**Folding survey and inspection quadcopter**

**Who and why**
- Survey and inspection crews work on masts, bridges and building sites, often in rain. One person should unpack the aircraft, fit a camera and take off within minutes.

**What it must do**
- Carry a 2.7 kg camera payload at the nose, at a take-off mass of 9 kg.
- Hover for at least 25 minutes with that payload.
- Weigh no more than 7 kg with its batteries and without payload.
- Let the crew change batteries while the electronics stay on.
- See obstacles on all six sides.
- Find its heading near steel, where a compass errs.

**Handling**
- Arms fold and legs come off by hand, without tools.
- Folded, with legs on and blades not counted, it fits a 500 mm cube.
- At least 220 mm stays clear between the ground and the fuselage, for a hanging camera.

**Fits our existing cameras**
- The bracket takes two M3 threads 31 mm apart, facing forward. It takes two more 66 mm apart, facing down, 20 mm lower and 8 mm further back.
- Two round eight-contact sockets in the nose.

**Environment**
- Rain and spray to IP45.
- Hard landings on rough ground.

**Volume and cost**
- 20,000 a year.
- Works cost up to US$1,900 with batteries, without camera.

**Maker**
- A moulding and die-casting firm with hand assembly.
- It lays up no composites, and its moulds take at most four side slides.

# The design

**1. Loads that size the aircraft**

At 9 kg each of four rotors lifts 22 N in hover. I ask for 45 N each at full thrust, twice the weight, so that it can climb and correct in wind. The front rotor sits 325 mm from its fold pin, so the hinge sees 45 × 0.325 = 14.6 N m. For landing I take 132 N on one leg. That is 3 g shared by two legs, or 1.5 g on one.

**2. Four large rotors**

Six rotors could survive a failed motor, but they add two folding arms, two motors and two controllers to cost and mass. Four it is, and a motor failure means a crash. Over a building site that can kill, so the manual must forbid flying over people. Whether the buyer can work under that ban, or needs a parachute, has still to be asked.

The propellers measure about 532 mm over the tips. Ideal hover power is inversely proportional to diameter: a 381 mm propeller needs about 196 W, this one about 140 W. Going up to 600 mm would need arms some 65 mm longer to keep the same gap between front and rear discs, and the folded aircraft would pass 500 mm. As laid out, the rotor rows stand 568 mm apart, and since the rotors lean apart by 4° each, discs on one side clear each other by about 46 mm.

**3. Motors below, antennas above**

With motors on top, the blades would sweep the space where antennas want a clear sky. So the motors hang under the arm ends. Radio posts stand on the front arms and satellite antennas on the rear ones. The satellite pair is about 650 mm apart, which gives heading without a compass. The price is blade tips that pass about 190 mm above the ground, so tall grass is a hazard. The manual must tell crews to start and land only where growth stays below 100 mm; the buyer hasn't yet said whether the sites allow that.

**4. A metal frame inside a plastic body**

A load-bearing plastic shell would save a part, but it would hold four joints of 13 to 15 N m in a material that creeps. I use one die-cast A380 frame with a 2.5 mm floor. It carries arms, legs, camera and batteries. At 20,000 a year its die costs less per piece than milling plates. The PC-ABS hull, with lower walls of 1.8 mm, encloses it and carries the sensors of its four sides, the main board and the flight controller.

The batteries slide in from the tail. Their middles lie 92 mm behind the rotors' centre and partly balance the camera, whose mounting face is already 124 mm ahead of it. The front rotors lift the rest.

**5. Arms that fold past each other**

The arms are bought carbon tubes, 22 × 19 mm. Full thrust bends the front tube with 45 × 271 = 12.2 N m at the end of its socket. Over a section modulus of 464 mm³ that is 26 MPa. Aluminium tubes of this size would add about 125 g over four arms. Shaped carbon arms would need lay-up, which the maker lacks.

The front arms fold aft by 111° about upright pins. If the rear pins were upright too, the folded rear propeller's hub would hang 44 mm below the hull's rim, across the open front tube, whose axis lies 14 mm above the rim. Canting the rear pins by 16° lifts the folded rear motor by about 76 mm, and it passes over. The front antenna posts then swing aft through the place that the rear arms have left, so the rear arms must fold first.

**6. A lock without play**

A side latch would leave the hinge's running clearance in the arm. Instead, root and arm each carry half of a cone, and a nylon sleeve wedges over both. A quarter turn runs the sleeve up two 6° ramps. These hold by themselves while friction exceeds tan 6° = 0.105, and a sprung ball backs them up. Nylon creeps, so how long the wedge stays tight is to be tested; a spare flute lets the sleeve turn 15° further. To fold, turn the sleeve back and slide it 12 mm. Disc springs under one pivot screw brake the free arm.

**7. Drive**

| Per motor | Needs | Has |
|---|---|---|
| Hover at 9 kg | 0.62 N m | 0.8 N m rated |
| 45 N thrust | 0.62 × 45/22 = 1.27 N m | 1.3 N m peak |

A frameless 6010 outrunner, bought as stator and magnet ring, drives the propeller directly. Two 688 bearings carry an 8 mm shaft. Lift passes from the bell's shoulder into the lower inner ring, and a wave washer takes up the play.

At 4,500 rpm a 29.6 g blade with its centre of mass about 111 mm out pulls with 0.0296 × 0.111 × 471² ≈ 730 N. Its screw is therefore held on both sides, by hub and plate. The moulded PA6-GF30 blade is 6 mm thick at the neck. I estimate 23 MPa there at full thrust, and fatigue needs a spin test.

**8. Power that can be swapped**

Two 12-cell packs hold 2 × 45.6 V × 5.935 Ah = 541 Wh. Ideal diodes join them, so one can leave while the other feeds the electronics. One hand lever at the tail holds both. At full thrust the motors draw up to 60 A, but each pack has a 40 A fuse, so a single pack can't give full thrust. Trying it would blow the fuse in flight, so the flight controller's software, which isn't in the model yet, must hold each pack's current to 30 A, three quarters of the fuse's rating, as a warm fuse carries less than its rating. Two evenly charged packs still give the 60 A; hovering on one pack takes about 19 A. But 60 A loads each arm's 15 A fuse to its full rating, so the arms need fuses of at least 20 A, with wires to suit.

**9. Rain and heat**

Blowing air through the electronics bay would cool it and wet it. The upper bay is closed against rain from above instead, and the cover's vents open only into a separate duct with blower and heat sink. Water leaves the duct by a pipe through the belly. The speed controllers sit in sealed pods and give their heat to the motor bases.

**10. Legs**

Struts splay by 24° to a 378 mm track. When the whole skid lands, the load acts 262 × sin 24° = 107 mm from the joint and gives 14 N m. On a skid's end, 181 mm fore or aft of the strut, it bends the joint with about 26 N m and twists it with 10 N m. A keyed cone is meant to take this, and an M30 × 2 hand collar draws it home.

**11. Wiring and bought parts**

Each arm's supply, CAN and antenna leads run inside the tube and between the hinge cheeks, with slack at the fold. At the hinge end, slit grommets go round the finished harness, so its plugs there can be fitted first. Motor stators and magnet rings, bearings, cells, cameras, rangers, antennas, blower, vent membrane, carbon tubes and standard screws are bought.

**Making**

- Die-cast A380: frame, arm roots, cuffs, motor bases, bells, hubs, leg sockets and plugs. Only seats, bores and threads are machined. One front root fits both sides, turned over.
- Moulded PC-ABS: hull, covers, duct, antenna housings. The hull uses all four permitted slides, for its sensor openings. Draft is 0.6° on its main walls.
- Moulded PA6-GF30: sleeves, pods, blades, collars, leg tees.
- Moulded rubber: gaskets, caps, grommets, skid pads.
- Headed steel: shoulder screws. Stamped aluminium: hub plates.
- Die-cut film: sensor windows, with no mould.

**Assembly**

1. Build the arms: bond and dowel the cuffs, add sleeves, pods and motors.
2. Screw leg sockets, downward sensors, power board and radio board to the frame.
3. Fit the roots, pin the arms on, plug in the harnesses and close the antenna posts.
4. Lower the hull with its sensors over the frame, then fit main board and flight controller. Fill the deck's cable openings round their leads with strips of foam and, on top, silicone.
5. Close the top cover with its duct, and then the belly.
6. Fit legs, propellers, packs and lever.

Machine screws get thread locker. For service, the top cover comes off with eight screws and three plugs, and a propeller with two screws. Before the hull can come off, the silicone in the deck's cable openings must be cut out.

**Check against the brief**

| Target | Verdict |
|---|---|
| 2.7 kg payload at 9 kg | Thrust is 180 N against 88 N of weight; to be tested |
| 25 min hover | To be tested. 4 × 0.62 N m × 293 rad/s = 727 W at the shafts. At an assumed 85% efficiency plus 20 W for boards, 80% of the charge lasts about 30 min |
| 7 kg without payload | 6.3 kg budgeted; weigh the first aircraft |
| Battery change with power on | Provided by the diodes; to be tested |
| Six-sided sensing | A camera pair and a ranger face each way; detection to be tested |
| Heading near steel | To be tested |
| Folding and legs by hand | No tools needed; hand force to be tested, and one person's time from unpacking to take-off, camera included |
| 500 mm cube | Met: under 450 mm each way |
| 220 mm clearance | Met: 250 mm under the drain pipe |
| Camera interface | Met: both M3 pairs are threaded in the frame, 31 mm apart facing forward and 66 mm apart facing down, 20 mm lower and 8 mm further back; two eight-contact sockets |
| IP45 | Not met while boards and plugs lie open in the lower bays; to be tested once they are closed in |
| Hard landing | To be tested; 132 N on a skid's end gives about 123 MPa in the skid and 55 MPa in the plain strut. Its notched ends, the cone and the keys must be worked out before release |
| US$1,900 | Not costed; bought parts, tooling and assembly hours have to be priced. Castings, four rotors, straight bought tubes and the shared front root serve it |

Weak spots:

- Peak motor torque has almost no margin, and the camera loads the front motors more than the rear ones. Their torque has to be calculated from the camera's centre of mass; if it passes the rated or peak value, a larger motor must go in.
- 4,500 rpm takes 41 V of the nominal 45.6 V, so top speed will fade as the packs empty. The winding's resistance takes more, so the thrust left near empty must be calculated; below 45 N, the motor needs more rpm per volt.
- The lower bays are open downward and aft, and cable openings and a vent lead up from them through the deck. Jets from below are the hardest part of the IP45 test. A 1 mm wire would get up there too, which the 4 forbids. So silicone over strips of foam fills the two 18 × 42 mm cable openings round their leads, and a membrane that passes air but no water covers the 8 mm vent from below, where a jet presses it against the deck. The upper bay then sheds its heat only through heat sink and walls; its temperature is to be tested. The boards and plugs below the deck still lie open to water and wire. Before release they must be closed in by a housing that lets the packs plug in and out, and their heat then has to be worked out. The model doesn't have this housing yet.

design.py (build123d, millimetres) builds the pieces and their assembly, and ends with product, the parts list, where each made piece names the folder of its shop programs. Its other words: bodies: what moves as one, the first standing still; joins: how the copies of a body hold; joints: a tree, each at 0 in the pose drawn; stops: copies that meet at the end of a range; followers: pushed along until they touch; order: each copy with the way it comes from, and how far; show: about six seconds of the product at work; beside: lies by the product; bends: pressed aside as the other moves; limbs: a latch, tab or flap that bends as part of its piece; carries: the load of its use; yearly: how many are made in a year; spec: the ratings, loads, sizes and flows of such a product; drives: what moves each axis; tools: tool points with their payload; balances: it walks, flies, swims or balances; harnesses: wires and cables with their ends, holds and runs, cut to length. Part 1 of 4:

FILE: design.py
"""Folding industrial quadcopter with hanging motors, RTK antennas and hot-swap packs."""

import functools
import math

from build123d import *


# Fuselage. Heights count from the hull's lower rim; the nose points to -y; left and right are as seen from ahead.
RIM_HEIGHT = 260
WALL = 1.8
COVE, THIN_COVE, RIB_COVE = WALL / 2, 0.7, 0.5  # inside corners of the shells, of their thinner walls, and at ribs and bosses
HULL_HALF, NOSE_Y, TAIL_Y, PLAN_RADIUS = 68, -149, 127, 8
HALF_PLAN = [(35, NOSE_Y), (HULL_HALF, -121), (HULL_HALF, 109), (41, TAIL_Y)]
HULL_DRAFT = 0.6
HULL_TOP, COVER_RIM, COVER_TOP = 138, 138.4, 145
LIP_LOW = 136
GASKET_HIGH, GASKET_ROOF, GROOVE_OUT, GROOVE_IN = 1.65, 139.3, 0.7, 1.9  # squeezed by a fifth
SQUEEZE, CAP_SQUEEZE = 0.3, 0.15  # a side, on grommets and on caps that a finger lifts
CEILING = COVER_TOP - WALL
DECK_UNDER, DECK_TOP, DECK_BOSS = 98, 100, 106
DECK_VENT = (0, 14)  # the upper bay breathes here, where the sprue is drilled away
MEMBRANE_D, MEMBRANE_T = 14, 0.3  # under the vent, where a jet from below presses it against the deck
BELLY_DEPTH, BELLY_NOSE, BELLY_DRAINS = 9, -138, [(x, y) for x in (-52, 52) for y in (-112, -30, 72)]
HORN_TOP, HORN_HALF = 28.5, 15
COVER_SCREWS = [(x, y) for x in (-60, 60) for y in (-111, -35, 29, 93)]
ACCESSORY_HOLES = [(x, y) for x in (-39.5, 39.5) for y in (-119, -41)]
GIMBAL_HOLES, GIMBAL_BUSH_D, GIMBAL_BUSH_LENGTH = [(-15.5, 16), (15.5, 16)], 5, 2.5
GIMBAL_BOSSES, GIMBAL_BOSS_LOW, GIMBAL_BOSS_TOP = [(-33, -141), (33, -141)], -4, 4
GIMBAL_PORTS = [(-41, 66), (41, 66)]
GIMBAL_PORT_FACE, GIMBAL_PORT_D = 148, 6
PORT_PLUG_DEPTH, GIMBAL_SOCKET_FACE, GIMBAL_SOCKET_LENGTH = 2.6, 145.2, 10
GROOVE_PITCH, BAND_HALF, BAND_END, BLISTER_Y = 7.6, 34, 92, 51
VENT_SLOTS = [(-101, -50), (-101, -51), (-99, -54), (-92, -63)]
INTAKE_X, INTAKE_Y, SCOOP_X, SCOOP_Y = 17, -120, 45.5, 62
PORT_X, BEACON_Y, KEY_Y = 45.5, 28, 69
TETHER_Y, TETHER_D, CAP_LIFT = 20.6, 2, 10

# Cooling duct: the only room that the cover's vents open into. Rain leaves it by a pipe through the belly
DUCT_WALL, SHELF_Z, WELL_Z, BAFFLE_Y = 1.2, 135.3, 110, -46
SHELF_HALF_PLAN, WELL_HALF_PLAN = [(34, -131.4), (34, 33.6), (58, 33.6), (58, 90.4), (13, 90.4), (13, 15)], [(6, -114.7), (23, -92), (23, 8.5)]
DUCT_SCREWS, DUCT_LEAD, DUCT_LEAD_D = [(-27, -106.5), (27, -106.5), (-22, 84), (22, 84)], (28, -76), 4.5
DRAIN, DRAIN_D, DRAIN_BORE, DRAIN_TOP = (0, -109), 8, 7, 108

# Centre frame
FLOOR, FRAME_HALF, BAY_HALF, PAD_DRAFT, BEAM_TOP, FRAME_BOSS = 2.5, 65.6, 59, 1.5, 21, 10.2
BELLY_SCREWS = [(-40, -104), (40, -104), (-40, 91), (40, 91)]
TIE_X, TIE_Y, TIE_TOP, TIE_EYE = 62.2, 52, 28.2, 24.5
SIDE_BEAM = [(63.2, 82), (60.2, 82), (60.2, -106), (57.6, -121), (63.2, -124)]
FLANK_SCREW, FLANK_SEAT, REAR_PAD_TOP, HORN_DOUBLER = (102, 68), 3.4, 73, 1
TOOLING_HOLES = [(12, -106), (-22, 91), (22, 91)]
BULKHEAD_Y, BULKHEAD_LOW, BULKHEAD_T = -42.5, 24, 3.2
STANDOFFS, PLUG_STANDOFFS = [(x, y) for x in (-24, 24) for y in (-98, -56)], [(-32, -24), (32, -24)]
LONG_STANDOFF, SHORT_STANDOFF, DAMPER = 40, 15, 10
LEVER_Z, LEVER_Y, LEVER_T, LEVER_BOSS, LEVER_HUB, LEVER_TOOTH, LEVER_SPRING = 51, 145.25, 3.4, 7, 5, 0.5, 3.2
LEVER_BOSS_D, LEVER_DISCS = 9, 7  # a stack of disc springs on the boss holds the lever's teeth down
LEVER_DISC_HIGH = LEVER_SPRING / LEVER_DISCS

# Sensors
BASELINE, BRACKET_SPAN, LAMP_SPAN = 102, 76, 52
CAMERA_D, SENSOR_LENGTH, NOSE_SENSOR_LENGTH, LAMP_D, PILOT_D = 10, 19, 29, 13, 19
RANGER_LONG, RANGER_WIDE = 22, 10
EYE_FACE, PILOT_FACE, RANGER_FACE, TOP_FACE = 141, 151, 150, COVER_TOP + 0.8
WINDOW_LAP, WINDOW_T = 3.6, 0.5
PILOT_X, NOSE_RANGER_X, NOSE_SENSOR_Z, NOSE_BOARD_Y = -11, 18.5, 124, -120
TOP_SENSOR_Y, TOP_BOARD_Z = 103, 126.5
SIDE_SENSOR_Y, SIDE_SENSOR_Z, SIDE_BOARD_X, REAR_BOARD_Y, DOWN_SENSOR_Y = -51, 114, 48.5, 107, -77
CARRIER_LONG, CARRIER_HIGH, CARRIER_FOOT, CARRIER_T, CARRIER_GAP, CARRIER_SILL = 104, 20, 10, 2, 66, 3.5
CARRIER_REACH, FOOT_SPAN, WALL_RISE, NOSE_RISE = 3.8, 60, 11, 14

# Boards
PCB = 1.6
POWER_Z = FRAME_BOSS + LONG_STANDOFF
RADIO_Z = POWER_Z + PCB + SHORT_STANDOFF
PORT_BOARD_Z, KEY_STEM, KEY_PRELOAD = 132.4, 5.5, 0.5
MAIN_SCREWS = [(x, y) for x in (-33, 33) for y in (-45, 33)]
PORT_SCREWS = [(-37.3, 0), (37.3, 0), (0, 50)]
FLIGHT_Y, FLIGHT_HOLES = 66, [(x, y) for x in (-17, 17) for y in (-17, 17)]
SINK_Y, SINK_LENGTH, SINK_HALF, SINK_HEIGHT, SINK_BASE, PROCESSOR_HIGH = -19, 46, 20, 18, 2.4, 1.6
BLOWER_Y, BLOWER_Z, BLOWER_HIGH, BLOWER_SCREWS = -67, 116.5, 11, [(-17, -17), (17, 10)]
ESC_SCREWS, ESC_Z, PHASE_X, PHASE_PITCH = [(6, -13.5), (6, 13.5)], -27.5, -26, 6

# Arms: the middle of the sleeve's mouth, the heading from +x, and the length to the rotor
FRONT_ROOT, FRONT_HEADING, FRONT_LENGTH = (97, -156, 14), -29, 315
REAR_ROOT, REAR_HEADING, REAR_LENGTH = (91, 100, 31), 35, 277
REAR_CANT = 16  # lifts the folded rear motor over the front tube
ROTOR_LEAN = 4
FOLD = {"front": 111, "rear": 111.2}
TUBE_D, TUBE_BORE, TUBE_START, TUBE_PAST, GLUE = 22, 19, 14, 1, 0.1
FRONT_TUBE, REAR_TUBE = (length + TUBE_PAST - TUBE_START for length in (FRONT_LENGTH, REAR_LENGTH))
GROMMET_BACK, GROMMET_BORE, COAX_D = 8, 4.8, 1.13
GROMMET_DEPTH = 60  # leaves the wires slack at the hinge
PIN, PIN_D, BUSH_D = (-10, 7), 6, 8
BUSH_FLANGE, BUSH_PLAY, BUSH_LENGTH, PIN_PILOT = 0.95, 0.05, 4.7, 1.2
BRAKE_WASHER, DISC_HIGH = 1, 0.7  # two disc springs press with 540 N, and hold a folded arm with 0.9 N m
ROOT_SEAM, ROOT_HALF, MOUTH_BACK, MOUTH_HALF, CHEEK_OUT, CHEEK_IN = -23, 14, -19.5, 10, 9, 3.2
TENON_END, TENON_HALF, TENON_HIGH, TUNNEL = -58, 10, 11.5, (15, 12)
TENON_SCREWS = [(-29, 0), (-37, -6), (-37, 6)]
FLANGE_T, ROOT_FLANGE = 3.5, (56, 108, 1, 61)
ROOT_SCREWS = [(y, z) for y in (85, 102) for z in (7, 55)]
JAW_LENGTH, JAW_R, JAW_TIP_R, BARREL_R = 12, 17, 15.6, 13
SLEEVE_MOUTH, SLEEVE_LENGTH, SLEEVE_R, CUFF_END = 1.5, 42, 19.5, 44
# The sleeve slides home, and a quarter turn on two self-locking ramps wedges it over jaw and cuff, where a sprung ball clicks in
SLEEVE_TRAVEL, SLEEVE_TURN, RAMP_X, RAMP_ANGLE, LUG_X, LUG_R, LUG_HALF = 12, 90, 22, 6, 13, 14.9, 7
DETENT_X, PLUNGER_D, PLUNGER_HOLE, PLUNGER_LENGTH, PLUNGER_FACE, BALL_D, BALL_TRAVEL = 16.5, 4.05, 4, 5, 13.5, 3, 0.8
DOWEL_X, DOWEL_D, DOWEL_LENGTH = 27, 3, 5  # clocks the tube, and so the rotor's lean, in the cuff

# Pod and motor. The origin is where the tube's axis meets the rotor's.
POD_FOOT = [(-35, -21, 14), (35, -21, 17), (35, 21, 17), (-35, 21, 14)]
POD_SEAT, POD_ROOF, EAR_T = -30, -16.5, 2.5
CLAMP_SCREWS = [(x, y) for x in (-25, -7) for y in (-15.5, 15.5)]
CLAMP_GAP, CLAMP_SEAT = 0.2, 5  # the gap closes as the screws come tight, and so sets the grip
KERB_HIGH, POD_SEAL, POD_SEAL_GAP = 2, 2, 1.6
PEG_X, PEG_D, ARCH_R = -20, 5, 8
MOTOR_SCREWS = [(x, y) for x in (-11, 11) for y in (-24.5, 24.5)]
POST_SCREWS, POST_EAR_Y, POST_EAR_LONG = [(8, -17.5), (8, 17.5)], 16, 8.4
POST_EAR_TIP = POST_EAR_Y + POST_EAR_LONG / 2
# height, inboard x, outboard x, half width, inboard and outboard corner radius
POST_ROWS = [(0, 1.5, 33.5, 14.6, 3, 8), (14, 2.2, 32.6, 14, 3, 8), (14.5, 2.7, 32.2, 13.5, 3, 7.6), (24, 4.8, 31, 12.2, 3, 7), (33, 6.3, 29.2, 11.2, 3, 6), (82, 10, 23, 9.6, 3, 4)]
MAST_ROWS = [*POST_ROWS[:2], (31, 3, 30.5, 13, 3, 8)]
POST_TOP, MAST_TOP, RADOME_WALL = 84, 31, 1.5
POST_RIB_X, POST_RIB_HALF, MAST_RIB_X, MAST_RIB_HALF, ANTENNA_LENGTH = 17, 11, 25, 7, 26
LENS_LOW, LENS_HIGH, LENS_HALF, LENS_BACK = -14, 12, 5.5, 29.2
RTK_X, RTK_R, RTK_TOP_R, RTK_TOP, RTK_EAR_R, RTK_DIP, DISH_T = 8, 26, 20.5, 73, 28.5, 0.4, 2
DISH_SCREWS = [(18, -6), (18, 6)]
MOTOR_R, BASE_SKIRT, RING_TOP, BELL_RIM, BELL_FACE, BELL_BOSS = 33.5, -37, -38, -53, -56.5, -59
STATOR_R, STATOR_BORE, STATOR_TOP, STATOR_LOW, SLOTS, POLES, RING_BORE_R = 30, 20, -40, -50, 24, 28, 32.2
SHAFT_D, BEARING_D, BEARING_RACE, BEARING_W, UPPER_BEARING, LOWER_BEARING = 8, 16, 10.6, 5, -37, -51  # 688, sealed, with C3 play
BEARING_SEAT, SHAFT_END, SPIGOT_D = BEARING_D - 0.01, -63, 10  # the seats are M6
SHAFT_HEAD, SHAFT_SEAT, SHAFT_JOURNAL = SPIGOT_D - 0.03, SHAFT_D + 0.03, SHAFT_D - 0.02

# Propeller
PIVOT_R, PROP_PITCH, BLADE_ROOT_R = 22, 254, 10
BLADE_T, BLADE_SEAT_R, BLADE_BEVEL = 6.4, 8, 0.6  # the boss's faces slope from the washers' seats into the neck
GATE_FLAT = 0.3  # on the back of the boss, where the gate is trimmed flush
BLADE_PIN_D, BLADE_PILOT, HUB_TOP = 5, 1.5, -57
HUB_UNDER, NYLON_T, WAVE_GAP, BLADE_GAP, PLATE_T = -64, 1, 0.6, 0.6, 2
BLADE_Z = HUB_UNDER - NYLON_T - BLADE_T / 2
PLATE_TOP = HUB_UNDER - 2 * NYLON_T - BLADE_T - BLADE_GAP
PIVOTS, HUB_SCREWS = [(PIVOT_R, 0), (-PIVOT_R, 0)], [(0, -9), (0, 9)]
HUB_PLAN = [(29, -6, 5), (29, 6, 5), (0, 15.5, 12), (-29, 6, 5), (-29, -6, 5), (0, -15.5, 12)]
# span from the pivot, leading edge, trailing edge, thickness, rise, share of the full pitch, and in the neck the thickness of both edges
BLADE_NECK = [(2, 9.5, -9.5, 6, 0, 0.01, 3.5), (13, 9.5, -9.5, 6, 0, 0.03, 4), (24, 13.5, -15.5, 5.3, -0.5, 0.28, 2)]  # it deepens on the underside to carry the bending
BLADE_FOIL = [(38, 17, -24, 4.2, -1, 0.55), (58, 19, -29, 3.7, -1.5, 0.82), (90, 19, -28, 3.3, -1, 1), (130, 17, -23, 2.8, 0, 1), (175, 13.5, -18, 2.3, 1, 1),
              (210, 10.5, -14.5, 1.9, 2, 1), (228, 7.5, -13.5, 1.6, 3, 1), (238, 1.5, -13.5, 1.4, 4.5, 1), (244, -7, -14, 1.2, 6, 1)]
BLADE_EDGE = 0.7
BLADE_ROWS = [*BLADE_NECK, *((*row, BLADE_EDGE) for row in BLADE_FOIL)]
ROTOR_POSE = {"front left": (60, 26, -7), "front right": (32, -52, 77), "rear left": (65, 19, -7), "rear right": (45, 73, -61)}
# How far each blade swings from straight before it meets the hub or its partner
BLADE_SWING = {"front left": [(-113, 117)] * 2, "front right": [(-111, 113), (-117, 113)], "rear left": [(-117, 113)] * 2, "rear right": [(-113, 117), (-111, 117)]}
# Stowed: each blade's angle from straight, and the way in which a left pair points from its arm
BLADE_STOW, STOW_HEADING = 84, {"front": 158, "rear": 225}

# Legs. The origin is on the strut's axis, where the collar meets the socket.
LEG_Y, LEG_SPLAY, LEG_LENGTH, TRACK = -25, 24, 262, 378
SKID_D, SKID_LENGTH, PAD_D, PAD_LENGTH = 16, 364, 21, 60
SOCKET_R, SOCKET_MOUTH, SOCKET_FLOOR, PLUG_FLANGE, COLLAR_LENGTH = 16, -15, 11, 3, 34
LEG_FLANGE_HALF, LEG_FLANGE_TOP = 26, 44
THREAD_D, THREAD_PITCH, THREAD_CORE = 30, 2, 27.8  # M30 x 2
NOTCH_WIDE, NOTCH_DEEP = 3, 3  # in both ends of the strut, for the keys of plug and tee
LEG_SCREWS = [(LEG_Y + y, z) for y in (-21, 21) for z in (8, 37)]
STRUT_TOP, STRUT_SEAT = SOCKET_MOUTH - PLUG_FLANGE, 11
STRUT, LEG_DRAW = LEG_LENGTH + STRUT_TOP - STRUT_SEAT, 28

# Packs
PACK_LONG, PACK_WIDE, PACK_THICK, PACK_SEAM = 155, 90, 55, 51.5
PACK_WALL = 1.6
PACK_GAP, PACK_Y, RUNNER_TOP = 3.5, 67.5, 6  # the last 18 mm stand out of the tail as a grip
PACK_FRONT = PACK_Y - PACK_LONG / 2
RUNNERS = [(109, 0), (20, 0.44)]  # span, and rise to the pack's drafted side
BUFFER_X, BUFFER_Z, LINER_Y, LINER_Z = 46, 21, 46, 37
SOCKET_Z, BMS_Y, CELL_FLOOR, CELL_TOP, CONTACT_PITCH = 11, -64.5, 3.4, 47.8, 4.5  # the cells may swell by 8 percent into their foam
PLUG_FACE, PLUG_DEEP, PLUG_EARS, PLUG_EAR_BACK, TAIL_LONG, TAIL_PITCH = PACK_FRONT - 0.4, 14, 17, 8.6, 6, 4.4
SPARE_PACKS = [(-152, -324), (148, -303)]

# Holes for screws
PILOT_22, CLEAR_22, CLEAR_3, INSERT_3, SINK_3 = 1.75, 2.5, 3.4, 4, 6.8
NECKS = {3: (2.3, 0.8), 4: (3, 1.1)}  # diameter and width of the undercut on a shoulder screw

CUT = Mode.SUBTRACT
FRONT = Plane.XZ
BACK = Plane((0, 0, 0), (-1, 0, 0), (0, 1, 0))
RIGHT = Plane.YZ
LEFT = Plane((0, 0, 0), (0, -1, 0), (-1, 0, 0))


# ---------------------------------------------------------------- features
def slope(degrees):
    return math.tan(math.radians(degrees))


def polar(radius, degrees, x=0):
    return x + radius * math.cos(math.radians(degrees)), radius * math.sin(math.radians(degrees))


def box(x0, x1, y0, y1):
    return [(x0, y0), (x1, y0), (x1, y1), (x0, y1)]


def around(x, y, wide, high):
    return box(x - wide / 2, x + wide / 2, y - high / 2, y + high / 2)


def pair(span, y=0, x=0):
    return [(x - span / 2, y), (x + span / 2, y)]


def both_sides(half):
    return [*half, *((-p[0], *p[1:]) for p in reversed(half))]


def outline(corners, radius=0, inset=0):
    """A sketch: a polygon moved in by inset, with rounded corners. A corner may bring its own radius."""
    points = [Vector(*c[:2]) for c in corners]
    hand = math.copysign(1, sum(a.cross(b).Z for a, b in zip(points, points[1:] + points[:1])))
    turns = []
    for i, p in enumerate(points):
        a, b = (p - points[i - 1]).normalized(), (points[(i + 1) % len(points)] - p).normalized()
        na, nb = Vector(-a.Y, a.X) * hand, Vector(-b.Y, b.X) * hand
        mitre, convex = (na + nb) / (1 + na.dot(nb)), math.copysign(1, a.cross(b).Z * hand)
        r = corners[i][2] if len(corners[i]) > 2 else radius
        if r:
            r = convex * max(r - convex * inset, 0.3)
            centre = p + mitre * (inset + r)
            turns.append([centre - na * r, centre - mitre.normalized() * r, centre - nb * r])
        else:
            turns.append([p + mitre * inset])
    edges = []
    for before, turn in zip(turns[-1:] + turns, turns):
        edges.append(Edge.make_line(before[-1], turn[0]))
        if len(turn) == 3:
            edges.append(Edge.make_three_point_arc(*turn))
    return Face(Wire(edges))


def tiers(corners, radius, levels, mode=Mode.ADD, on=Plane.XY):
    """One outline lofted through levels of (height, inset)."""
    return loft([on.offset(z) * outline(corners, radius, inset) for z, inset in levels], ruled=True, mode=mode)


def block(corners, radius, z0, z1, draft=1.0, mode=Mode.ADD, on=Plane.XY, inset=0):
    """An extrusion from z0 to z1 that narrows by its draft."""
    if not draft:
        return extrude(on.offset(z0) * outline(corners, radius, inset), z1 - z0, dir=on.z_dir, mode=mode)
    return tiers(corners, radius, [(z0, inset), (z1, inset + abs(z1 - z0) * slope(draft))], mode, on)


def blocks(outlines, radius, z0, z1, draft=1.0, mode=Mode.ADD, inset=0):
    """Several drafted extrusions of one height."""
    ends = [(z0, inset), (z1, inset + abs(z1 - z0) * slope(draft))]
    add([Solid.make_loft([(Pos(0, 0, z) * outline(corners, radius, more)).outer_wire() for z, more in ends], True) for corners in outlines], mode=mode)


def posts(spots, d, z0, z1, draft=1.0, mode=Mode.ADD, on=Plane.XY):
    """Round bosses, d across at z0, that narrow toward z1."""
    foot, high = (Align.CENTER, Align.CENTER, Align.MIN), abs(z1 - z0)
    with Locations(*[on.location * Pos(x, y, z0) * Rot(180 * (z1 < z0), 0, 0) for x, y in spots]):
        if draft:
            Cone(d / 2, d / 2 - high * slope(draft), high, align=foot, mode=mode)
        else:
            Cylinder(d / 2, high, align=foot, mode=mode)


def holes(spots, d, z0, z1, draft=0, on=Plane.XY):
    posts(spots, d, z0, z1, draft, CUT, on)


def countersunk(spots, top, depth, on=Plane.XY):
    """Holes for ISO 10642 M3."""
    with Locations(*[on.location * Pos(x, y, top + 0.3) for x, y in spots]):
        Cone(1, SINK_3 / 2 + 0.3, SINK_3 / 2 - 0.7, align=(Align.CENTER, Align.CENTER, Align.MAX), mode=CUT)
    holes(spots, CLEAR_3, top, top - depth - 0.2, on=on)


def turned(profile, mode=Mode.ADD, on=Plane.XY):
    """A profile of (radius, height) revolved about the plane's normal."""
    return revolve(on.location * (Plane.XZ * outline(profile)), Axis(on.origin, on.z_dir), mode=mode)


def blend(edges, z, radius):
    """Rounds those of the edges that lie at that height."""
    fillet([edge for edge in edges if all(abs((edge @ t).Z - z) < 0.01 for t in (0, 0.3, 1))], radius)


def bosses(spots, d, z0, z1, draft=1.0):
    """Posts that grow out of a wall at z0 with a rounded foot."""
    r, into = d / 2, z0 - math.copysign(0.2, z1 - z0)
    with BuildPart(mode=Mode.PRIVATE) as boss:
        turned([(0, into), (r + RIB_COVE + 0.1, into), (r + RIB_COVE + 0.1, z0), (r, z0, RIB_COVE), (r - abs(z1 - z0) * slope(draft), z1), (0, z1)])
    with Locations(*spots):
        add(boss.part)


def stadium(x, y, wide, high):
    return [(*c, min(wide, high) / 2 - 0.05) for c in around(x, y, wide, high)]


def lobe(x, y, wide, wall, corner=0):
    """A boss at x, y that runs out to the flank at wall, where its corners have that radius."""
    side, r = math.copysign(1, x), wide / 2
    return [(side * wall, y - r, corner), (x - side * r, y - r, r - 0.05), (x - side * r, y + r, r - 0.05), (side * wall, y + r, corner)]


# ---------------------------------------------------------------- frames
FUSELAGE = Pos(0, 0, RIM_HEIGHT)


def arm_frame(side, front):
    (x, y, z), heading = (FRONT_ROOT, FRONT_HEADING) if front else (REAR_ROOT, REAR_HEADING)
    return Pos(side * x, y, z) * Rot(0, 0, heading if side > 0 else 180 - heading)


def hinge_roll(side, front):
    return 90 - 90 * side if front else 90 + side * (90 - REAR_CANT)


def rotor_roll(side, front):
    return ROTOR_LEAN * (-side if front else side)


def horn(along, across, side=1):
    """A point of the plan, from its place along and behind a front arm."""
    p = (arm_frame(1, True) * Pos(along, across)).position
    return side * p.X, p.Y


def horn_at(y, across):
    """Where a line along the right front arm crosses y."""
    x0, y0 = horn(0, across)
    return x0 + (y - y0) / slope(FRONT_HEADING), y


def pad_plane(side):
    """The frame's drafted flank, on which rear roots and leg sockets bear."""
    return Plane((side * FRAME_HALF, 0, 0), (0, side, 0), (side, 0, slope(PAD_DRAFT)))


def leg_frame(side):
    return Pos(side * TRACK / 2, LEG_Y, PAD_D / 2 - RIM_HEIGHT) * Rot(0, 0, 90 - 90 * side) * Rot(0, -LEG_SPLAY, 0) * Pos(0, 0, LEG_LENGTH)


def lean(z):
    """How far the hull's wall has leant in at that height."""
    return z * slope(HULL_DRAFT)


HORN_SCREWS = [horn(*spot, side) for side in (-1, 1) for spot in TENON_SCREWS]
ROOT_WALL = Plane(arm_frame(-1, False).inverse() * pad_plane(-1).location)
LEG_WALL = Plane(leg_frame(1).inverse() * pad_plane(1).location)
LEVER_FACE = Plane((0, LEVER_Y - lean(LEVER_Z), LEVER_Z), (-1, 0, 0), (0, 1, slope(HULL_DRAFT)))
WALL_BOARDS = {
    "nose": Plane((0, NOSE_BOARD_Y, NOSE_SENSOR_Z), (1, 0, 0), (0, 1, 0)),
    "tail": Plane((0, REAR_BOARD_Y, SIDE_SENSOR_Z), (-1, 0, 0), (0, -1, 0)),
    "left": Plane((-SIDE_BOARD_X, SIDE_SENSOR_Y, SIDE_SENSOR_Z), (0, 1, 0), (1, 0, 0)),
    "right": Plane((SIDE_BOARD_X, SIDE_SENSOR_Y, SIDE_SENSOR_Z), (0, 1, 0), (-1, 0, 0)),
}


def carrier_frame(name):
    """Under a wall board's carrier, between its foot screws, with x pointing out of the hull."""
    board = WALL_BOARDS[name]
    return Plane(board.from_local_coords((0, 0, -CARRIER_REACH)) - Vector(0, 0, NOSE_RISE if name == "nose" else WALL_RISE), -board.z_dir, (0, 0, 1))


# ---------------------------------------------------------------- fuselage
PLAN = both_sides(HALF_PLAN)
HORN_PLAN = both_sides([(*horn_at(NOSE_Y, -HORN_HALF), 30), horn(-12, -HORN_HALF), horn(-12, HORN_HALF), horn(-60, HORN_HALF)])


@functools.cache
def hull_room():
    """All that is open under the deck: nose bay, battery bay, horns and the notches for roots and sockets."""
    with BuildPart() as room:
        block(PLAN, PLAN_RADIUS, 0, DECK_UNDER, HULL_DRAFT, inset=WALL)
        block(box(-60.5, 60.5, 100, 150), 0, 0, DECK_UNDER, HULL_DRAFT)
        blend(room.edges(), DECK_UNDER, COVE)
        tiers(HORN_PLAN, 0, [(0, WALL), (HORN_TOP - 3, WALL + lean(HORN_TOP - 3)), (HORN_TOP - WALL, 3.3)])
        for side in (-1, 1):
            block(box(side * 55, side * 85, ROOT_FLANGE[0] - 1.5, 140), 0, 0, ROOT_FLANGE[3] + 0.6)
            block(around(side * 70, LEG_Y, 30, 2 * LEG_FLANGE_HALF + 2.4), 0, 0, LEG_FLANGE_TOP + 0.6)
    return room.part


@functools.cache
def upper_room():
    """The sealed bay over the deck, round the cover's pillars, which are joined to its wall"""
    rim, top = lean(HULL_TOP) + 1.7, LIP_LOW - 0.5
    foot = rim + lean(HULL_TOP - DECK_TOP)
    with BuildPart() as room:
        block(PLAN, PLAN_RADIUS, DECK_TOP, top, -HULL_DRAFT, inset=foot)
        blocks([lobe(x, y, 6.8, 65.6) for x, y in COVER_SCREWS], 0, DECK_TOP, top, HULL_DRAFT, CUT)
        fillet(room.edges(Select.NEW).filter_by_position(Axis.Z, DECK_TOP + 1, top - 1), COVE + 0.3)
        blend(room.edges(), DECK_TOP, COVE)
        block(PLAN, PLAN_RADIUS, HULL_TOP, top, HULL_DRAFT, inset=rim)
    return room.part


def pillar_cores(mode):
    blocks([lobe(x, y, 4, 64.1, COVE) for x, y in COVER_SCREWS], 0, DECK_UNDER, HULL_TOP - 8.5, HULL_DRAFT, mode)


@functools.cache
def hull_form():
    """Body and horns, solid."""
    with BuildPart() as form:
        tiers(HORN_PLAN, 0, [(0, 0), (HORN_TOP - 2.4, lean(HORN_TOP - 2.4)), (HORN_TOP - 0.7, 1), (HORN_TOP, 2.6)])
        for side in (-1, 1):
            block([horn(a, b, side) for a, b in box(ROOT_SEAM - 0.2, 0, -25, 25)], 0, -1, 40, -HULL_DRAFT, CUT)
        block(PLAN, PLAN_RADIUS, 0, HULL_TOP, HULL_DRAFT)
    return form.part


def make_hull(cast=False):
    with BuildPart() as cove:
        tiers(PLAN, PLAN_RADIUS, [(HORN_TOP, -4), (HORN_TOP + 1, -1.8), (HORN_TOP + 3, -0.4), (HORN_TOP + 7, 0.8)])
        block(HORN_PLAN, 0, HORN_TOP, HORN_TOP + 8, 10, Mode.INTERSECT, inset=2.8)
    nose_eyes, tail_eyes = pair(BASELINE, NOSE_SENSOR_Z), pair(BASELINE, SIDE_SENSOR_Z)
    flanks = [(RIGHT, SIDE_SENSOR_Y), (LEFT, -SIDE_SENSOR_Y)]
    nose_ranger = stadium(NOSE_RANGER_X, NOSE_SENSOR_Z, RANGER_WIDE, RANGER_LONG)
    with BuildPart() as hull:
        add(hull_form())
        add(cove.part)
        # Bezels
        posts(nose_eyes, 17.5, 124, EYE_FACE, 4, on=FRONT)
        fillet(hull.edges(Select.NEW), COVE)
        posts([(PILOT_X, NOSE_SENSOR_Z)], 27.6, 146.8, PILOT_FACE, 20, on=FRONT)
        block(nose_ranger, 0, 146.8, RANGER_FACE, 15, on=FRONT, inset=-2.8)
        posts(GIMBAL_PORTS, 11, 137, GIMBAL_PORT_FACE, 4, on=FRONT)
        posts(tail_eyes, 17, 111, TAIL_Y, 4, on=BACK)
        fillet(hull.edges(Select.NEW), COVE)
        block(stadium(0, SIDE_SENSOR_Z, RANGER_LONG, RANGER_WIDE), 0, TAIL_Y - 2, TAIL_Y, 25, on=BACK, inset=-3)
        for face, middle in flanks:
            posts(pair(BASELINE, SIDE_SENSOR_Z, middle), 16, 66, HULL_HALF, 25, on=face)
            block(stadium(middle, SIDE_SENSOR_Z, RANGER_LONG, RANGER_WIDE), 0, 66, HULL_HALF, 25, on=face, inset=-3)
        add(hull_room(), mode=CUT)
        add(upper_room(), mode=CUT)
        # Sensor openings
        holes(nose_eyes, CAMERA_D + 1, EYE_FACE, 122, 1, FRONT)
        holes([(PILOT_X, NOSE_SENSOR_Z)], PILOT_D + 1.2, PILOT_FACE, 144, 3, FRONT)
        block(nose_ranger, 0, RANGER_FACE, 144, 2, CUT, FRONT, -0.45)
        holes(GIMBAL_PORTS, GIMBAL_PORT_D, GIMBAL_PORT_FACE, 135, 0.6, FRONT)
        holes(GIMBAL_HOLES, GIMBAL_BUSH_D + 0.2, 150, 145, 1, FRONT)
        holes(tail_eyes, CAMERA_D + 1, TAIL_Y, 109, 1, BACK)
        block(stadium(0, SIDE_SENSOR_Z, RANGER_LONG, RANGER_WIDE), 0, TAIL_Y, 122, 2, CUT, BACK, -0.45)
        for face, middle in flanks:
            holes(pair(BASELINE, SIDE_SENSOR_Z, middle), CAMERA_D + 0.8, HULL_HALF, 63, 2, face)
            block(stadium(middle, SIDE_SENSOR_Z, RANGER_LONG, RANGER_WIDE), 0, HULL_HALF, 63, 2, CUT, face, -0.45)
        # The cover's pillars end in round seats, and are cored from below
        posts(COVER_SCREWS, 5.4, LIP_LOW - 0.5, HULL_TOP)
        pillar_cores(CUT)
        holes(COVER_SCREWS, PILOT_22, HULL_TOP, HULL_TOP - 7)
        # Deck: kerbed cable ways, which foam and silicone close round their leads, the drain pipe's collar and bosses
        ways = [around(x, y, 18, 42) for x, y in pair(64, -77)]
        blocks(ways, 5, DECK_TOP, DECK_TOP + 2.5, 3, inset=-1.6)
        blend(hull.edges(Select.LAST), DECK_TOP, RIB_COVE)
        blocks(ways, 5, DECK_TOP + 2.5, DECK_UNDER, 3, CUT)
        bosses([DRAIN], DRAIN_D + 3.4, DECK_TOP, DECK_BOSS)
        holes([DRAIN], DRAIN_D + 0.3, DECK_BOSS, DECK_UNDER, HULL_DRAFT)
        seats = [(MAIN_SCREWS, DECK_BOSS)]
        seats += [([tuple(foot.from_local_coords((0, y)))[:2] for y, _ in pair(FOOT_SPAN)], foot.origin.Z) for foot in map(carrier_frame, WALL_BOARDS)]
        for spots, top in seats:
            bosses(spots, 5.6, DECK_TOP, top)
            holes(spots, PILOT_22, top, DECK_TOP if top >= DECK_BOSS else DECK_UNDER)
        dampers = [(x, y + FLIGHT_Y) for x, y in FLIGHT_HOLES]
        bosses(dampers, 8.2, DECK_TOP, DECK_BOSS)
        holes(dampers, INSERT_3, DECK_BOSS, DECK_TOP)
        if not cast:
            holes([DECK_VENT], 8, DECK_TOP, DECK_UNDER)
        # Seats on the front roots
        posts(HORN_SCREWS, 8, HORN_TOP - WALL, FRONT_ROOT[2] + TENON_HIGH, 3)
        countersunk(HORN_SCREWS, HORN_TOP, 4)
        # Seats on the frame's rear pads, and the ribs that keep the packs on their runners
        y, z = FLANK_SCREW
        for side in (-1, 1):
            loft([Pos(0, 0, h) * outline(box(side * (FRAME_HALF - h * slope(PAD_DRAFT)), side * 66, y - half, y + half)) for h, half in ((ROOT_FLANGE[3] + 2, 3.5), (DECK_UNDER, 3.9))], ruled=True)
            if not cast:
                countersunk([(side * y, z)], FLANK_SEAT, FLANK_SEAT, pad_plane(side))
        for span, rise in RUNNERS:
            blocks([box(x - 0.8, x + 0.8, PACK_FRONT + 2, 107) for x, _ in pair(span)], 0.7, DECK_UNDER, RUNNER_TOP + PACK_WIDE + 0.5 - rise, 3)
    return hull.part


COVER_POCKETS = [around(x, INTAKE_Y, 27, 16) for x in (-INTAKE_X, INTAKE_X)] + [around(x, SCOOP_Y, 18, 50) for x in (-SCOOP_X, SCOOP_X)]
POCKET_FLOOR = COVER_TOP - 6
NOZZLE = around(-1, BAFFLE_Y, 30, 1.4)  # where the blower passes the baffle
PORT_OPENING = (10, 36)


def cover_pockets():
    with BuildPart() as pockets:
        blocks(COVER_POCKETS, 2.5, COVER_TOP, POCKET_FLOOR, 8)
        blend(pockets.edges(), POCKET_FLOOR, THIN_COVE)
    return pockets.part


def make_top_cover():
    edge = lean(HULL_TOP)
    with BuildPart() as groove:  # for the gasket
        block(PLAN, PLAN_RADIUS, COVER_RIM, GASKET_ROOF, 1, inset=edge + GROOVE_OUT)
        block(PLAN, PLAN_RADIUS, COVER_RIM, GASKET_ROOF, -1, CUT, inset=edge + GROOVE_IN)
    with BuildPart() as cover:
        tiers(PLAN, PLAN_RADIUS, [(COVER_RIM, edge), (142, edge + 0.1), (144.2, edge + 1.2), (COVER_TOP, edge + 3)])
        for x, y in pair(2 * HULL_HALF - 3.6, BLISTER_Y):
            tiers(around(x, y, 4, 24), 1.8, [(COVER_RIM, 0), (141.6, 0.1), (143.6, 1.4)])
        block(PLAN, PLAN_RADIUS, COVER_RIM, LIP_LOW, 2, inset=edge + GROOVE_IN)  # locating lip
        tiers(PLAN, PLAN_RADIUS, [(LIP_LOW, edge + 3.05), (142, edge + 3.15), (CEILING, edge + 3.9)], CUT)
        blend(cover.edges(Select.LAST), CEILING, COVE)
        add(groove.part, mode=CUT)
        # Air intakes at the nose and outlets at the tail
        blocks(COVER_POCKETS, 2.5, CEILING, POCKET_FLOOR - 1.6, 8, inset=-1.4)
        blend(cover.edges(Select.LAST), CEILING, THIN_COVE)
        add(cover_pockets(), mode=CUT)
        openings = [around(x, y, 21, 5) for x, y in pair(2 * INTAKE_X, INTAKE_Y + 8.5)] + [around(x, y, 5, 44) for x, y in pair(2 * SCOOP_X - 19, SCOOP_Y)]
        blocks(openings, 0, POCKET_FLOOR - 1.6, CEILING, 3, CUT)
        block(NOZZLE, 0, CEILING, BLOWER_Z + BLOWER_HIGH + 0.3, HULL_DRAFT)  # closes the baffle over the blower
        # Fluted band, its seams and the slots over the blower
        blocks([box(k * GROOVE_PITCH - 1.4, k * GROOVE_PITCH + 1.4, -107, BAND_END - 2 if abs(k) > 1 else 14) for k in range(-4, 5)], 1, COVER_TOP, COVER_TOP - 0.6, 20, CUT)
        blocks([around(0, BAND_END, 112, 1), *(around(x, y, 43, 1) for x, y in pair(69, BEACON_Y))], 0, COVER_TOP, COVER_TOP - 0.4, 10, CUT)
        blocks([box(x - 0.5, x + 0.5, NOSE_Y + 7, BAND_END) for x, _ in pair(2 * BAND_HALF)], 0, COVER_TOP, COVER_TOP - 0.4, 10, CUT)
        blocks([box(k * GROOVE_PITCH - 1.9, k * GROOVE_PITCH + 1.9, *VENT_SLOTS[abs(k)]) for k in range(-3, 4)], 1.5, COVER_TOP, CEILING, 3, CUT)
        # Beacon, key, ports and upward sensors
        block(box(-11.5, 11.5, BEACON_Y - 11.5, KEY_Y + 10), 9, COVER_TOP, COVER_TOP + 0.6, 30)
        for span, d in ((BASELINE, CAMERA_D), (LAMP_SPAN, LAMP_D)):
            posts(pair(span, TOP_SENSOR_Y), d + 5, COVER_TOP, TOP_FACE, 40)
        block(stadium(0, TOP_SENSOR_Y, RANGER_LONG, RANGER_WIDE), 0, COVER_TOP, TOP_FACE, 40, inset=-2.5)
        for spots, d in (([(0, BEACON_Y)], 16.4), ([(0, KEY_Y)], 11.6), (pair(BASELINE, TOP_SENSOR_Y), CAMERA_D + 0.7), (pair(LAMP_SPAN, TOP_SENSOR_Y), LAMP_D + 0.7)):
            holes(spots, d, COVER_TOP + 1, CEILING, 2)
        block(stadium(0, TOP_SENSOR_Y, RANGER_LONG, RANGER_WIDE), 0, TOP_FACE, CEILING, 2, CUT, inset=-0.35)
        for x in (-PORT_X, PORT_X):
            block(around(x, 0, *PORT_OPENING), 3, COVER_TOP, CEILING, 0, CUT)
        holes(pair(2 * PORT_X, TETHER_Y), TETHER_D, COVER_TOP, CEILING)
        # Screw wells, and inserts for an upper gimbal
        posts(COVER_SCREWS, 7.6, CEILING, HULL_TOP, 2)
        holes(COVER_SCREWS, 5.4, COVER_TOP, HULL_TOP + 3.5, 1)
        holes(COVER_SCREWS, CLEAR_22, COVER_TOP, HULL_TOP)
        bosses(ACCESSORY_HOLES, 8, CEILING, COVER_TOP - 6.5)
        holes(ACCESSORY_HOLES, INSERT_3, COVER_TOP, COVER_TOP - 5)
        for spots, low in ((PORT_SCREWS, PORT_BOARD_Z + PCB), (pair(BRACKET_SPAN, TOP_SENSOR_Y), TOP_BOARD_Z), (DUCT_SCREWS, SHELF_Z + DUCT_WALL)):
            bosses(spots, 5.4, CEILING, low, HULL_DRAFT)
            holes(spots, PILOT_22, low, min(low + 7, CEILING))
    return cover.part


def make_gasket():  # its back sticks in the cover's groove, and its lip bears on the hull's rim
    edge, taper = lean(HULL_TOP), 0.45
    with BuildPart() as gasket:
        tiers(PLAN, PLAN_RADIUS, [(0, edge + GROOVE_OUT - 0.05), (-0.2, edge + GROOVE_OUT - 0.05), (-GASKET_HIGH, edge + GROOVE_OUT + taper)])
        tiers(PLAN, PLAN_RADIUS, [(0, edge + GROOVE_IN + 0.05), (-0.2, edge + GROOVE_IN + 0.05), (-GASKET_HIGH, edge + GROOVE_IN - taper)], CUT)
    return gasket.part


SHELF_PLAN, WELL_PLAN = both_sides(SHELF_HALF_PLAN), both_sides(WELL_HALF_PLAN)


def duct_shape(wall):
    """The duct's outside or, a wall further in, its room. Each bend has half a wall's radius inside."""
    with BuildPart() as tub:
        block(SHELF_PLAN, 3, CEILING, SHELF_Z + wall, inset=wall)
        blend(tub.edges(), SHELF_Z + wall, 1.5 * DUCT_WALL - wall)
        block(WELL_PLAN, 3, SHELF_Z + wall, WELL_Z + wall, inset=wall)
        blend(tub.edges(Select.LAST), SHELF_Z + wall, DUCT_WALL / 2 + wall)
        blend(tub.edges(), WELL_Z + wall, 1.5 * DUCT_WALL - wall)
    return tub.part


def make_air_duct():
    floor = WELL_Z + DUCT_WALL
    with BuildPart() as rooms:  # a baffle parts the blower's intake from its outlet
        add(duct_shape(DUCT_WALL))
        block(around(0, BAFFLE_Y, 80, 1.7), 0, WELL_Z, COVER_TOP, HULL_DRAFT, CUT)
        fillet(rooms.edges(Select.NEW).filter_by_position(Axis.Z, WELL_Z, CEILING - 1), RIB_COVE)
    with BuildPart() as duct:
        add(duct_shape(0))
        add(rooms.part, mode=CUT)
        # The blower passes the baffle, and water the slot at its foot
        block(around(-1, BAFFLE_Y, 30.4, 6), 0, BLOWER_Z, CEILING, -HULL_DRAFT, CUT)
        block(around(0, BAFFLE_Y, 4, 6), 0, floor, BLOWER_Z, -1, CUT)
        feet = [(x, y + BLOWER_Y) for x, y in BLOWER_SCREWS]
        bosses(feet, 5.2, floor, BLOWER_Z)
        holes(feet, PILOT_22, BLOWER_Z, floor)
        block(around(0, SINK_Y, 22, 22), 2, floor, WELL_Z, 3, CUT)  # the heat sink closes this window over the processor
        spout = DRAIN_BORE / 2 - 0.15
        turned([(0, WELL_Z), (spout, WELL_Z), (spout - 0.1, WELL_Z - 7), (spout - 0.6, WELL_Z - 8), (0, WELL_Z - 8)], on=Plane((*DRAIN, 0)))
        holes([DRAIN], 4.2, floor, WELL_Z - 8, HULL_DRAFT)
        holes(DUCT_SCREWS, CLEAR_22, SHELF_Z, SHELF_Z + DUCT_WALL)
        holes([DUCT_LEAD], DUCT_LEAD_D, SHELF_Z, SHELF_Z + DUCT_WALL)  # the blower's plug passes, and silicone closes it
    return duct.part


def make_drain_pipe():
    with BuildPart() as pipe:
        turned(box(DRAIN_BORE / 2, DRAIN_D / 2, -BELLY_DEPTH - 1, DRAIN_TOP))
    return pipe.part


BELLY_PLAN = both_sides([(48, BELLY_NOSE), *HALF_PLAN[1:]])


def make_belly_cover():
    inner = WALL - BELLY_DEPTH
    with BuildPart() as belly:
        tiers(BELLY_PLAN, PLAN_RADIUS + 4, [(0, 2.6), (-3, 2.8), (-BELLY_DEPTH, 7)])
        tiers(BELLY_PLAN, PLAN_RADIUS + 4, [(0, 4.3), (-2.5, 4.5), (inner, 7.9)], CUT)
        for z in (inner, -2.5):
            blend(belly.edges(), z, COVE)
        bosses(BELLY_SCREWS, 11, inner, 0, 3)
        holes(BELLY_SCREWS, 7.6, -BELLY_DEPTH, -2, 3)
        holes(BELLY_SCREWS, CLEAR_3, -2, 0)
        holes([DRAIN], DRAIN_D + 1, -BELLY_DEPTH, inner, 2)
        holes(BELLY_DRAINS, 3, -BELLY_DEPTH, inner, 2)
        holes(pair(BASELINE, DOWN_SENSOR_Y), CAMERA_D + 0.6, -BELLY_DEPTH, inner, 2)
        holes(pair(LAMP_SPAN, DOWN_SENSOR_Y), LAMP_D + 0.6, -BELLY_DEPTH, inner, 2)
        block(stadium(0, DOWN_SENSOR_Y, RANGER_LONG, RANGER_WIDE), 0, -BELLY_DEPTH, inner, 2, CUT, inset=-0.3)
    return belly.part


PACK_STOP = PACK_FRONT - 1.2  # the bulkhead's face at the floor

def make_centre_frame(cast=False):
    front, tip, outer, inner = NOSE_Y + 2.3, ROOT_SEAM - 0.6, HORN_HALF - 2.2, TENON_HALF + 0.3
    nose = [(*horn_at(front, -outer), 32), (*horn(tip, -outer), 0.8), (*horn(tip, outer), 0.8)]
    with BuildPart() as bulkhead:
        block(around(0, 0, 2 * BAY_HALF + 4, BULKHEAD_T), 0, FLOOR, LEG_FLANGE_TOP - 1, HULL_DRAFT)
        block(both_sides([(25, BULKHEAD_LOW, 20), (BAY_HALF, LEG_FLANGE_TOP)]), 0, -5, 5, 0, CUT, FRONT)
    with BuildPart() as frame:
        block(both_sides([*nose, (*horn(-48.5, outer), 0), (FRAME_HALF - 1, -120), (FRAME_HALF - 1, 108), (12, 108), (5, LEVER_Y - 1)]), 2, 0, FLOOR, 2)
        # Front beam: a channel from horn to horn
        block(both_sides([*nose, (*horn(-64, outer), 8)]), 0, 0, BEAM_TOP)
        block(both_sides([(*horn_at(front + 2.5, -inner), 34), horn(-15, -inner), horn(-15, inner), (*horn(-63.4, inner), 6)]), 0, FLOOR, BEAM_TOP, -1, CUT)
        for x, _ in GIMBAL_HOLES:
            block(box(x - 4, x + 4, front + 1, front + 6), 1, FLOOR, BEAM_TOP)
        posts(GIMBAL_BOSSES, 8, 0, GIMBAL_BOSS_LOW, 3)
        posts(GIMBAL_BOSSES, 8, FLOOR, GIMBAL_BOSS_TOP, 3)
        blocks([[horn(a, b, side) for a, b in box(-46, tip - 0.4, 0.4 - outer, inner)] for side in (-1, 1)], 1.5, 0, -HORN_DOUBLER, 20)
        # Openings in the floor
        windows = [box(side * x0, side * x1, y0, y1) for side in (-1, 1) for x0, x1, y0, y1 in ((43, 59, -98, -54), (4, 26, -38, -19), (38, 56, -38, -19), (14, 50, 2, 74))]
        blocks([around(0, DOWN_SENSOR_Y, 67, 32), *windows], 5, FLOOR, 0, 3, CUT)
        for side in (-1, 1):
            # Pads for the leg socket and the rear root
            for y0, y1, top in ((LEG_Y - LEG_FLANGE_HALF, LEG_Y + LEG_FLANGE_HALF, LEG_FLANGE_TOP), (79, ROOT_FLANGE[1], REAR_PAD_TOP)):
                loft([Pos(0, 0, z) * outline(box(side * (BAY_HALF + lean(z)), side * (FRAME_HALF - z * slope(PAD_DRAFT)), y0 + lean(z), y1 - lean(z)), 1) for z in (0, top)], ruled=True)
            block(around(side * 62, LEG_Y - 4, 20, 22), 0, LEG_FLANGE_TOP, BEAM_TOP + 2, 3, CUT)
            # Side beam, from the front beam to the rear pad
            block([(side * x, y) for x, y in SIDE_BEAM], 0, 0, BEAM_TOP)
            block(around(side * TIE_X, TIE_Y, 4, 8.5), 1, FLOOR, TIE_TOP)  # the rear arm's harness is tied to this post
        # Cross ribs, and the runners on which the packs slide
        ribs = [(BULKHEAD_Y, 5), (LEG_Y + 20, 6.6), (82.1, 5.6), (99.6, 5)]
        blocks([around(0, y, 2 * BAY_HALF + 3, wide) for y, wide in ribs], 1, FLOOR, RUNNER_TOP, 2)
        for span, rise in RUNNERS:
            blocks([box(x - 1.5, x + 1.5, PACK_STOP - 1, 107) for x, _ in pair(span)], 1, FLOOR, RUNNER_TOP + rise, 2)
        # Two bulkheads carry the legs' moment from pad to pad; the rear one stops the packs
        for y in (BULKHEAD_Y, PACK_STOP - BULKHEAD_T / 2):
            add(bulkhead.part.moved(Pos(0, y)))
        for y, wide in ribs:
            loft([Pos(0, 0, z) * outline(around(0, y, long, wide), 1, inset) for z, long, inset in ((0, 126.6, 0), (-2.5, 126.4, 0.1), (-6.9, 120.4, 0.25))], ruled=True)
        # Spine between the packs, with their guides and the lever's post
        block(box(-1.6, 1.6, PACK_STOP - 2, LEVER_Y - 10), 1, FLOOR, 20)
        posts([(0, 5), (0, 90)], 2 * PACK_GAP - 0.4, FLOOR, 15)
        block(box(-3.2, 3.2, LEVER_Y - 14, LEVER_Y), 1, 0, LEVER_Z + 7, HULL_DRAFT)
        posts(STANDOFFS + PLUG_STANDOFFS + pair(BRACKET_SPAN, DOWN_SENSOR_Y), 6.6, FLOOR, FRAME_BOSS, 2)
        posts(BELLY_SCREWS, 7, FLOOR, RUNNER_TOP - 0.5, 2)
        holes(TOOLING_HOLES, 6, FLOOR, 0, 3)
        holes([DRAIN], DRAIN_D + 1, FLOOR, 0, 3)
        if not cast:
            holes([(0, 0)], 3, 0, -14, on=LEVER_FACE)
            holes(GIMBAL_HOLES, 3, -front + 1, -front - 7, on=FRONT)
            holes(STANDOFFS + PLUG_STANDOFFS + BELLY_SCREWS, 3, FRAME_BOSS, 0)
            holes(GIMBAL_BOSSES, 3, GIMBAL_BOSS_TOP, GIMBAL_BOSS_LOW)
            holes(pair(BRACKET_SPAN, DOWN_SENSOR_Y), 2.5, FRAME_BOSS, 0)
            holes(HORN_SCREWS, CLEAR_3, FLOOR, -HORN_DOUBLER)
            holes([(TIE_Y, TIE_EYE)], CLEAR_3, -HULL_HALF, HULL_HALF, on=RIGHT)
            for side in (-1, 1):
                holes([(side * y, z) for y, z in (*ROOT_SCREWS, *LEG_SCREWS, FLANK_SCREW)], 3, 1, -7, on=pad_plane(side))
    return frame.part


def make_port_cap():
    stem, barb = TETHER_D / 2, -WALL - CAP_LIFT
    with BuildPart() as cap:
        tiers(around(0, 0, 15, 47), 4, [(0, 0), (1.4, 0), (2.2, 0.8)])
        block(around(0, -24, 10, 7), 2.5, 1.4, 3.2, 10)  # a nail goes under this tab
        tiers(around(0, 0, *PORT_OPENING), 3, [(0, -CAP_SQUEEZE), (-1.2, -CAP_SQUEEZE), (-1.8, 0.3)])
        block(around(0, 0, *PORT_OPENING), 3, -1.8, 0.5, 2, CUT, inset=1.5)
        turned([(0, 0), (stem, 0), (stem, barb), (stem + 0.4, barb), (stem - 0.4, barb - 2.5), (0, barb - 2.5)], on=Plane((0, TETHER_Y, 0)))  # tether
    return cap.part


def make_port_plug():
    shank = GIMBAL_PORT_D / 2 + CAP_SQUEEZE
    with BuildPart() as plug:
        turned([(0, -PORT_PLUG_DEPTH), (shank - 0.5, -PORT_PLUG_DEPTH), (shank, 0.7 - PORT_PLUG_DEPTH), (shank, 0), (3.8, 0), (3.8, 1), (1.7, 1), (1.6, 1.2 - PORT_PLUG_DEPTH), (0, 1.2 - PORT_PLUG_DEPTH)])
        block(box(-2.2, 2.2, -10, -2.2), 1, 0, 1, 0)  # pull tab
    return plug.part


def make_beacon_lens():
    with BuildPart() as lens:
        turned([(6.5, -1.2), (10.5, -1.2), (10.5, 0), (8, 0), (7.7, 7.5, 5), (0, 7.5), (0, 6), (6.2, 6, 3.5)])
    return lens.part


def make_power_key():
    high = CEILING - PORT_BOARD_Z - PCB
    with BuildPart() as key:  # its skirt is sprung between port board and cover, and its stem ends over the switch
        turned([(8.8, -KEY_PRELOAD), (10, -KEY_PRELOAD), (9.8, high), (5.5, high), (5.4, high + 3, 0.8), (0, high + 3), (0, KEY_STEM), (1.6, KEY_STEM), (1.9, high + 0.8), (4, high + 0.8), (4.2, high - 1), (8.6, high - 1)])
    return key.part


CARRIER_BACK = -CARRIER_REACH - PCB - CARRIER_T
CARRIER_TAPS = [spot for rise in (WALL_RISE, NOSE_RISE) for spot in pair(BRACKET_SPAN, rise)]


def make_sensor_carrier():  # backs both cameras of a pair, so that they keep their calibration
    with BuildPart() as carrier:
        corners = [(0, 0), (CARRIER_FOOT, 0), (CARRIER_FOOT, CARRIER_T), (CARRIER_T, CARRIER_T), (CARRIER_T, CARRIER_HIGH), (0, CARRIER_HIGH)]
        block([(CARRIER_BACK + x, z) for x, z in corners], 0, -CARRIER_LONG / 2, CARRIER_LONG / 2, 0, on=FRONT)
        block(around(CARRIER_BACK, 0, 10, CARRIER_GAP), 0, CARRIER_SILL, CARRIER_HIGH, 0, CUT)
        holes([(0, y) for y, _ in pair(FOOT_SPAN)], CLEAR_22, 0, CARRIER_T)
        holes(CARRIER_TAPS, 2, CARRIER_BACK, CARRIER_BACK + CARRIER_T, on=RIGHT)
    return carrier.part


def sink_section():
    fins, fin = 8, 1.4
    pitch = (2 * SINK_HALF - fin) / (fins - 1)
    corners = []
    for k in range(fins):
        x = SINK_HALF - k * pitch
        corners += [(x, SINK_BASE), (x, SINK_HEIGHT), (x - fin, SINK_HEIGHT), (x - fin, SINK_BASE)]
    return [(-SINK_HALF, 0), (SINK_HALF, 0), *corners[1:-1]]


def make_heat_sink():
    with BuildPart() as sink:
        block(sink_section(), 0, -SINK_LENGTH / 2, SINK_LENGTH / 2, 0, on=FRONT)
    return sink.part


def make_battery_lever():
    with BuildPart() as lever:
        block(both_sides([(5.5, -LEVER_HUB, 4), (12, -3.1, 4), (24, -3.1, 2.5), (24, 3.1, 2.5), (12, 3.1, 4), (5.5, LEVER_HUB, 4)]), 0, 0, LEVER_T, 2)
        for side in (-1, 1):
            block(box(side * 7, side * 23, -1.4, 1.4), 1, LEVER_T, 12.5, 2)
        posts([polar(5.4, 45)], 2.2, 0, -2.5, 1)  # stop peg
        posts([polar(5.1, angle) for angle in (-45, 135)], 2.2, 0, -LEVER_TOOTH, 45)  # these teeth climb over the post, and drop beside it at both ends
        posts([(0, 0)], LEVER_BOSS_D, LEVER_T, LEVER_BOSS, 2)
        holes([(0, 0)], 4, 0, LEVER_BOSS)
    return lever.part


# ---------------------------------------------------------------- arm hinge
def fork_mouth(mode, on=Plane.XY):
    """The room between the two lugs, and the bed of the cuff's barrel."""
    axis = Plane(on.location * RIGHT.location)
    block(box(-11, 30, -MOUTH_HALF, MOUTH_HALF), 5.2, MOUTH_BACK, 1, -0.6, mode, axis, 0.05)
    posts([(0, 0)], 2 * BARREL_R + 0.06, 0, JAW_LENGTH + 1, -1, mode, axis)
    posts([(-1.2, 0)], 2 * BARREL_R - 1.4, 0, JAW_LENGTH + 1, -1, mode, axis)  # relieved, so that the barrel lies in a V


def fork_jaw(on=Plane.XY):
    """The conical half shell that the sleeve wedges against the cuff."""
    with BuildPart() as jaw:
        turned([(0, 0), (JAW_R, 0), (JAW_TIP_R, JAW_LENGTH - 0.6), (JAW_TIP_R - 0.6, JAW_LENGTH), (0, JAW_LENGTH)], on=RIGHT)
        block(box(-25, -3, -25, 25), 0, 0, JAW_LENGTH, 2, Mode.INTERSECT, RIGHT)
    return on.location * jaw.part


def front_tunnel(mode):
    block(around(0, 0, *TUNNEL), 2, TENON_END, MOUTH_BACK, 0.8, mode, RIGHT)


def tunnel_flare(mode):
    tiers(around(0, 0, *TUNNEL), 2, [(MOUTH_BACK - 3, 0.6), (MOUTH_BACK - 1, -0.1), (MOUTH_BACK, -1.4)], mode, RIGHT)


def make_front_root(cast=False):
    plan = [(ROOT_SEAM, -HORN_HALF, 0), (0, -HORN_HALF, 0), (0, HORN_HALF, 8), (ROOT_SEAM, HORN_HALF, 0)]
    jaw = fork_jaw()
    with BuildPart() as collar:
        turned([(0, -9), (14.5, -9), (18.5, -4), (18.5, 0), (0, 0)], on=RIGHT)
        block([(-25, -25), (-2.5, -25), (-1.5, 0), (-2.5, 25), (-25, 25)], 0, -10, 1, 0, Mode.INTERSECT, RIGHT)
    with BuildPart() as root:
        tiers(plan, 0, [(-ROOT_HALF, 1.5), (1.2 - ROOT_HALF, 0.3), (0, 0), (ROOT_HALF - 1.2, 0.3), (ROOT_HALF, 1.5)])
        tiers(box(TENON_END, ROOT_SEAM + 2, -TENON_HALF, TENON_HALF), 1, [(-TENON_HIGH, 0.3), (0, 0), (TENON_HIGH, 0.3)])
        add(collar.part)
        add(jaw)
        fork_mouth(CUT)
        front_tunnel(CUT)
        tunnel_flare(CUT)
        if not cast:
            holes([PIN], BUSH_D, -ROOT_HALF, ROOT_HALF)
            holes(TENON_SCREWS, 3, -TENON_HIGH, TENON_HIGH)
    return root.part


CANTED = Plane(Rot(REAR_CANT, 0, 0))


def rear_tunnel(mode):
    block([(-14, -11, 8), (12, -11, 2), (12, 11, 2), (-14, 11, 8)], 0, MOUTH_BACK, -60, -0.6, mode, Plane(CANTED.location * RIGHT.location), 0.5)
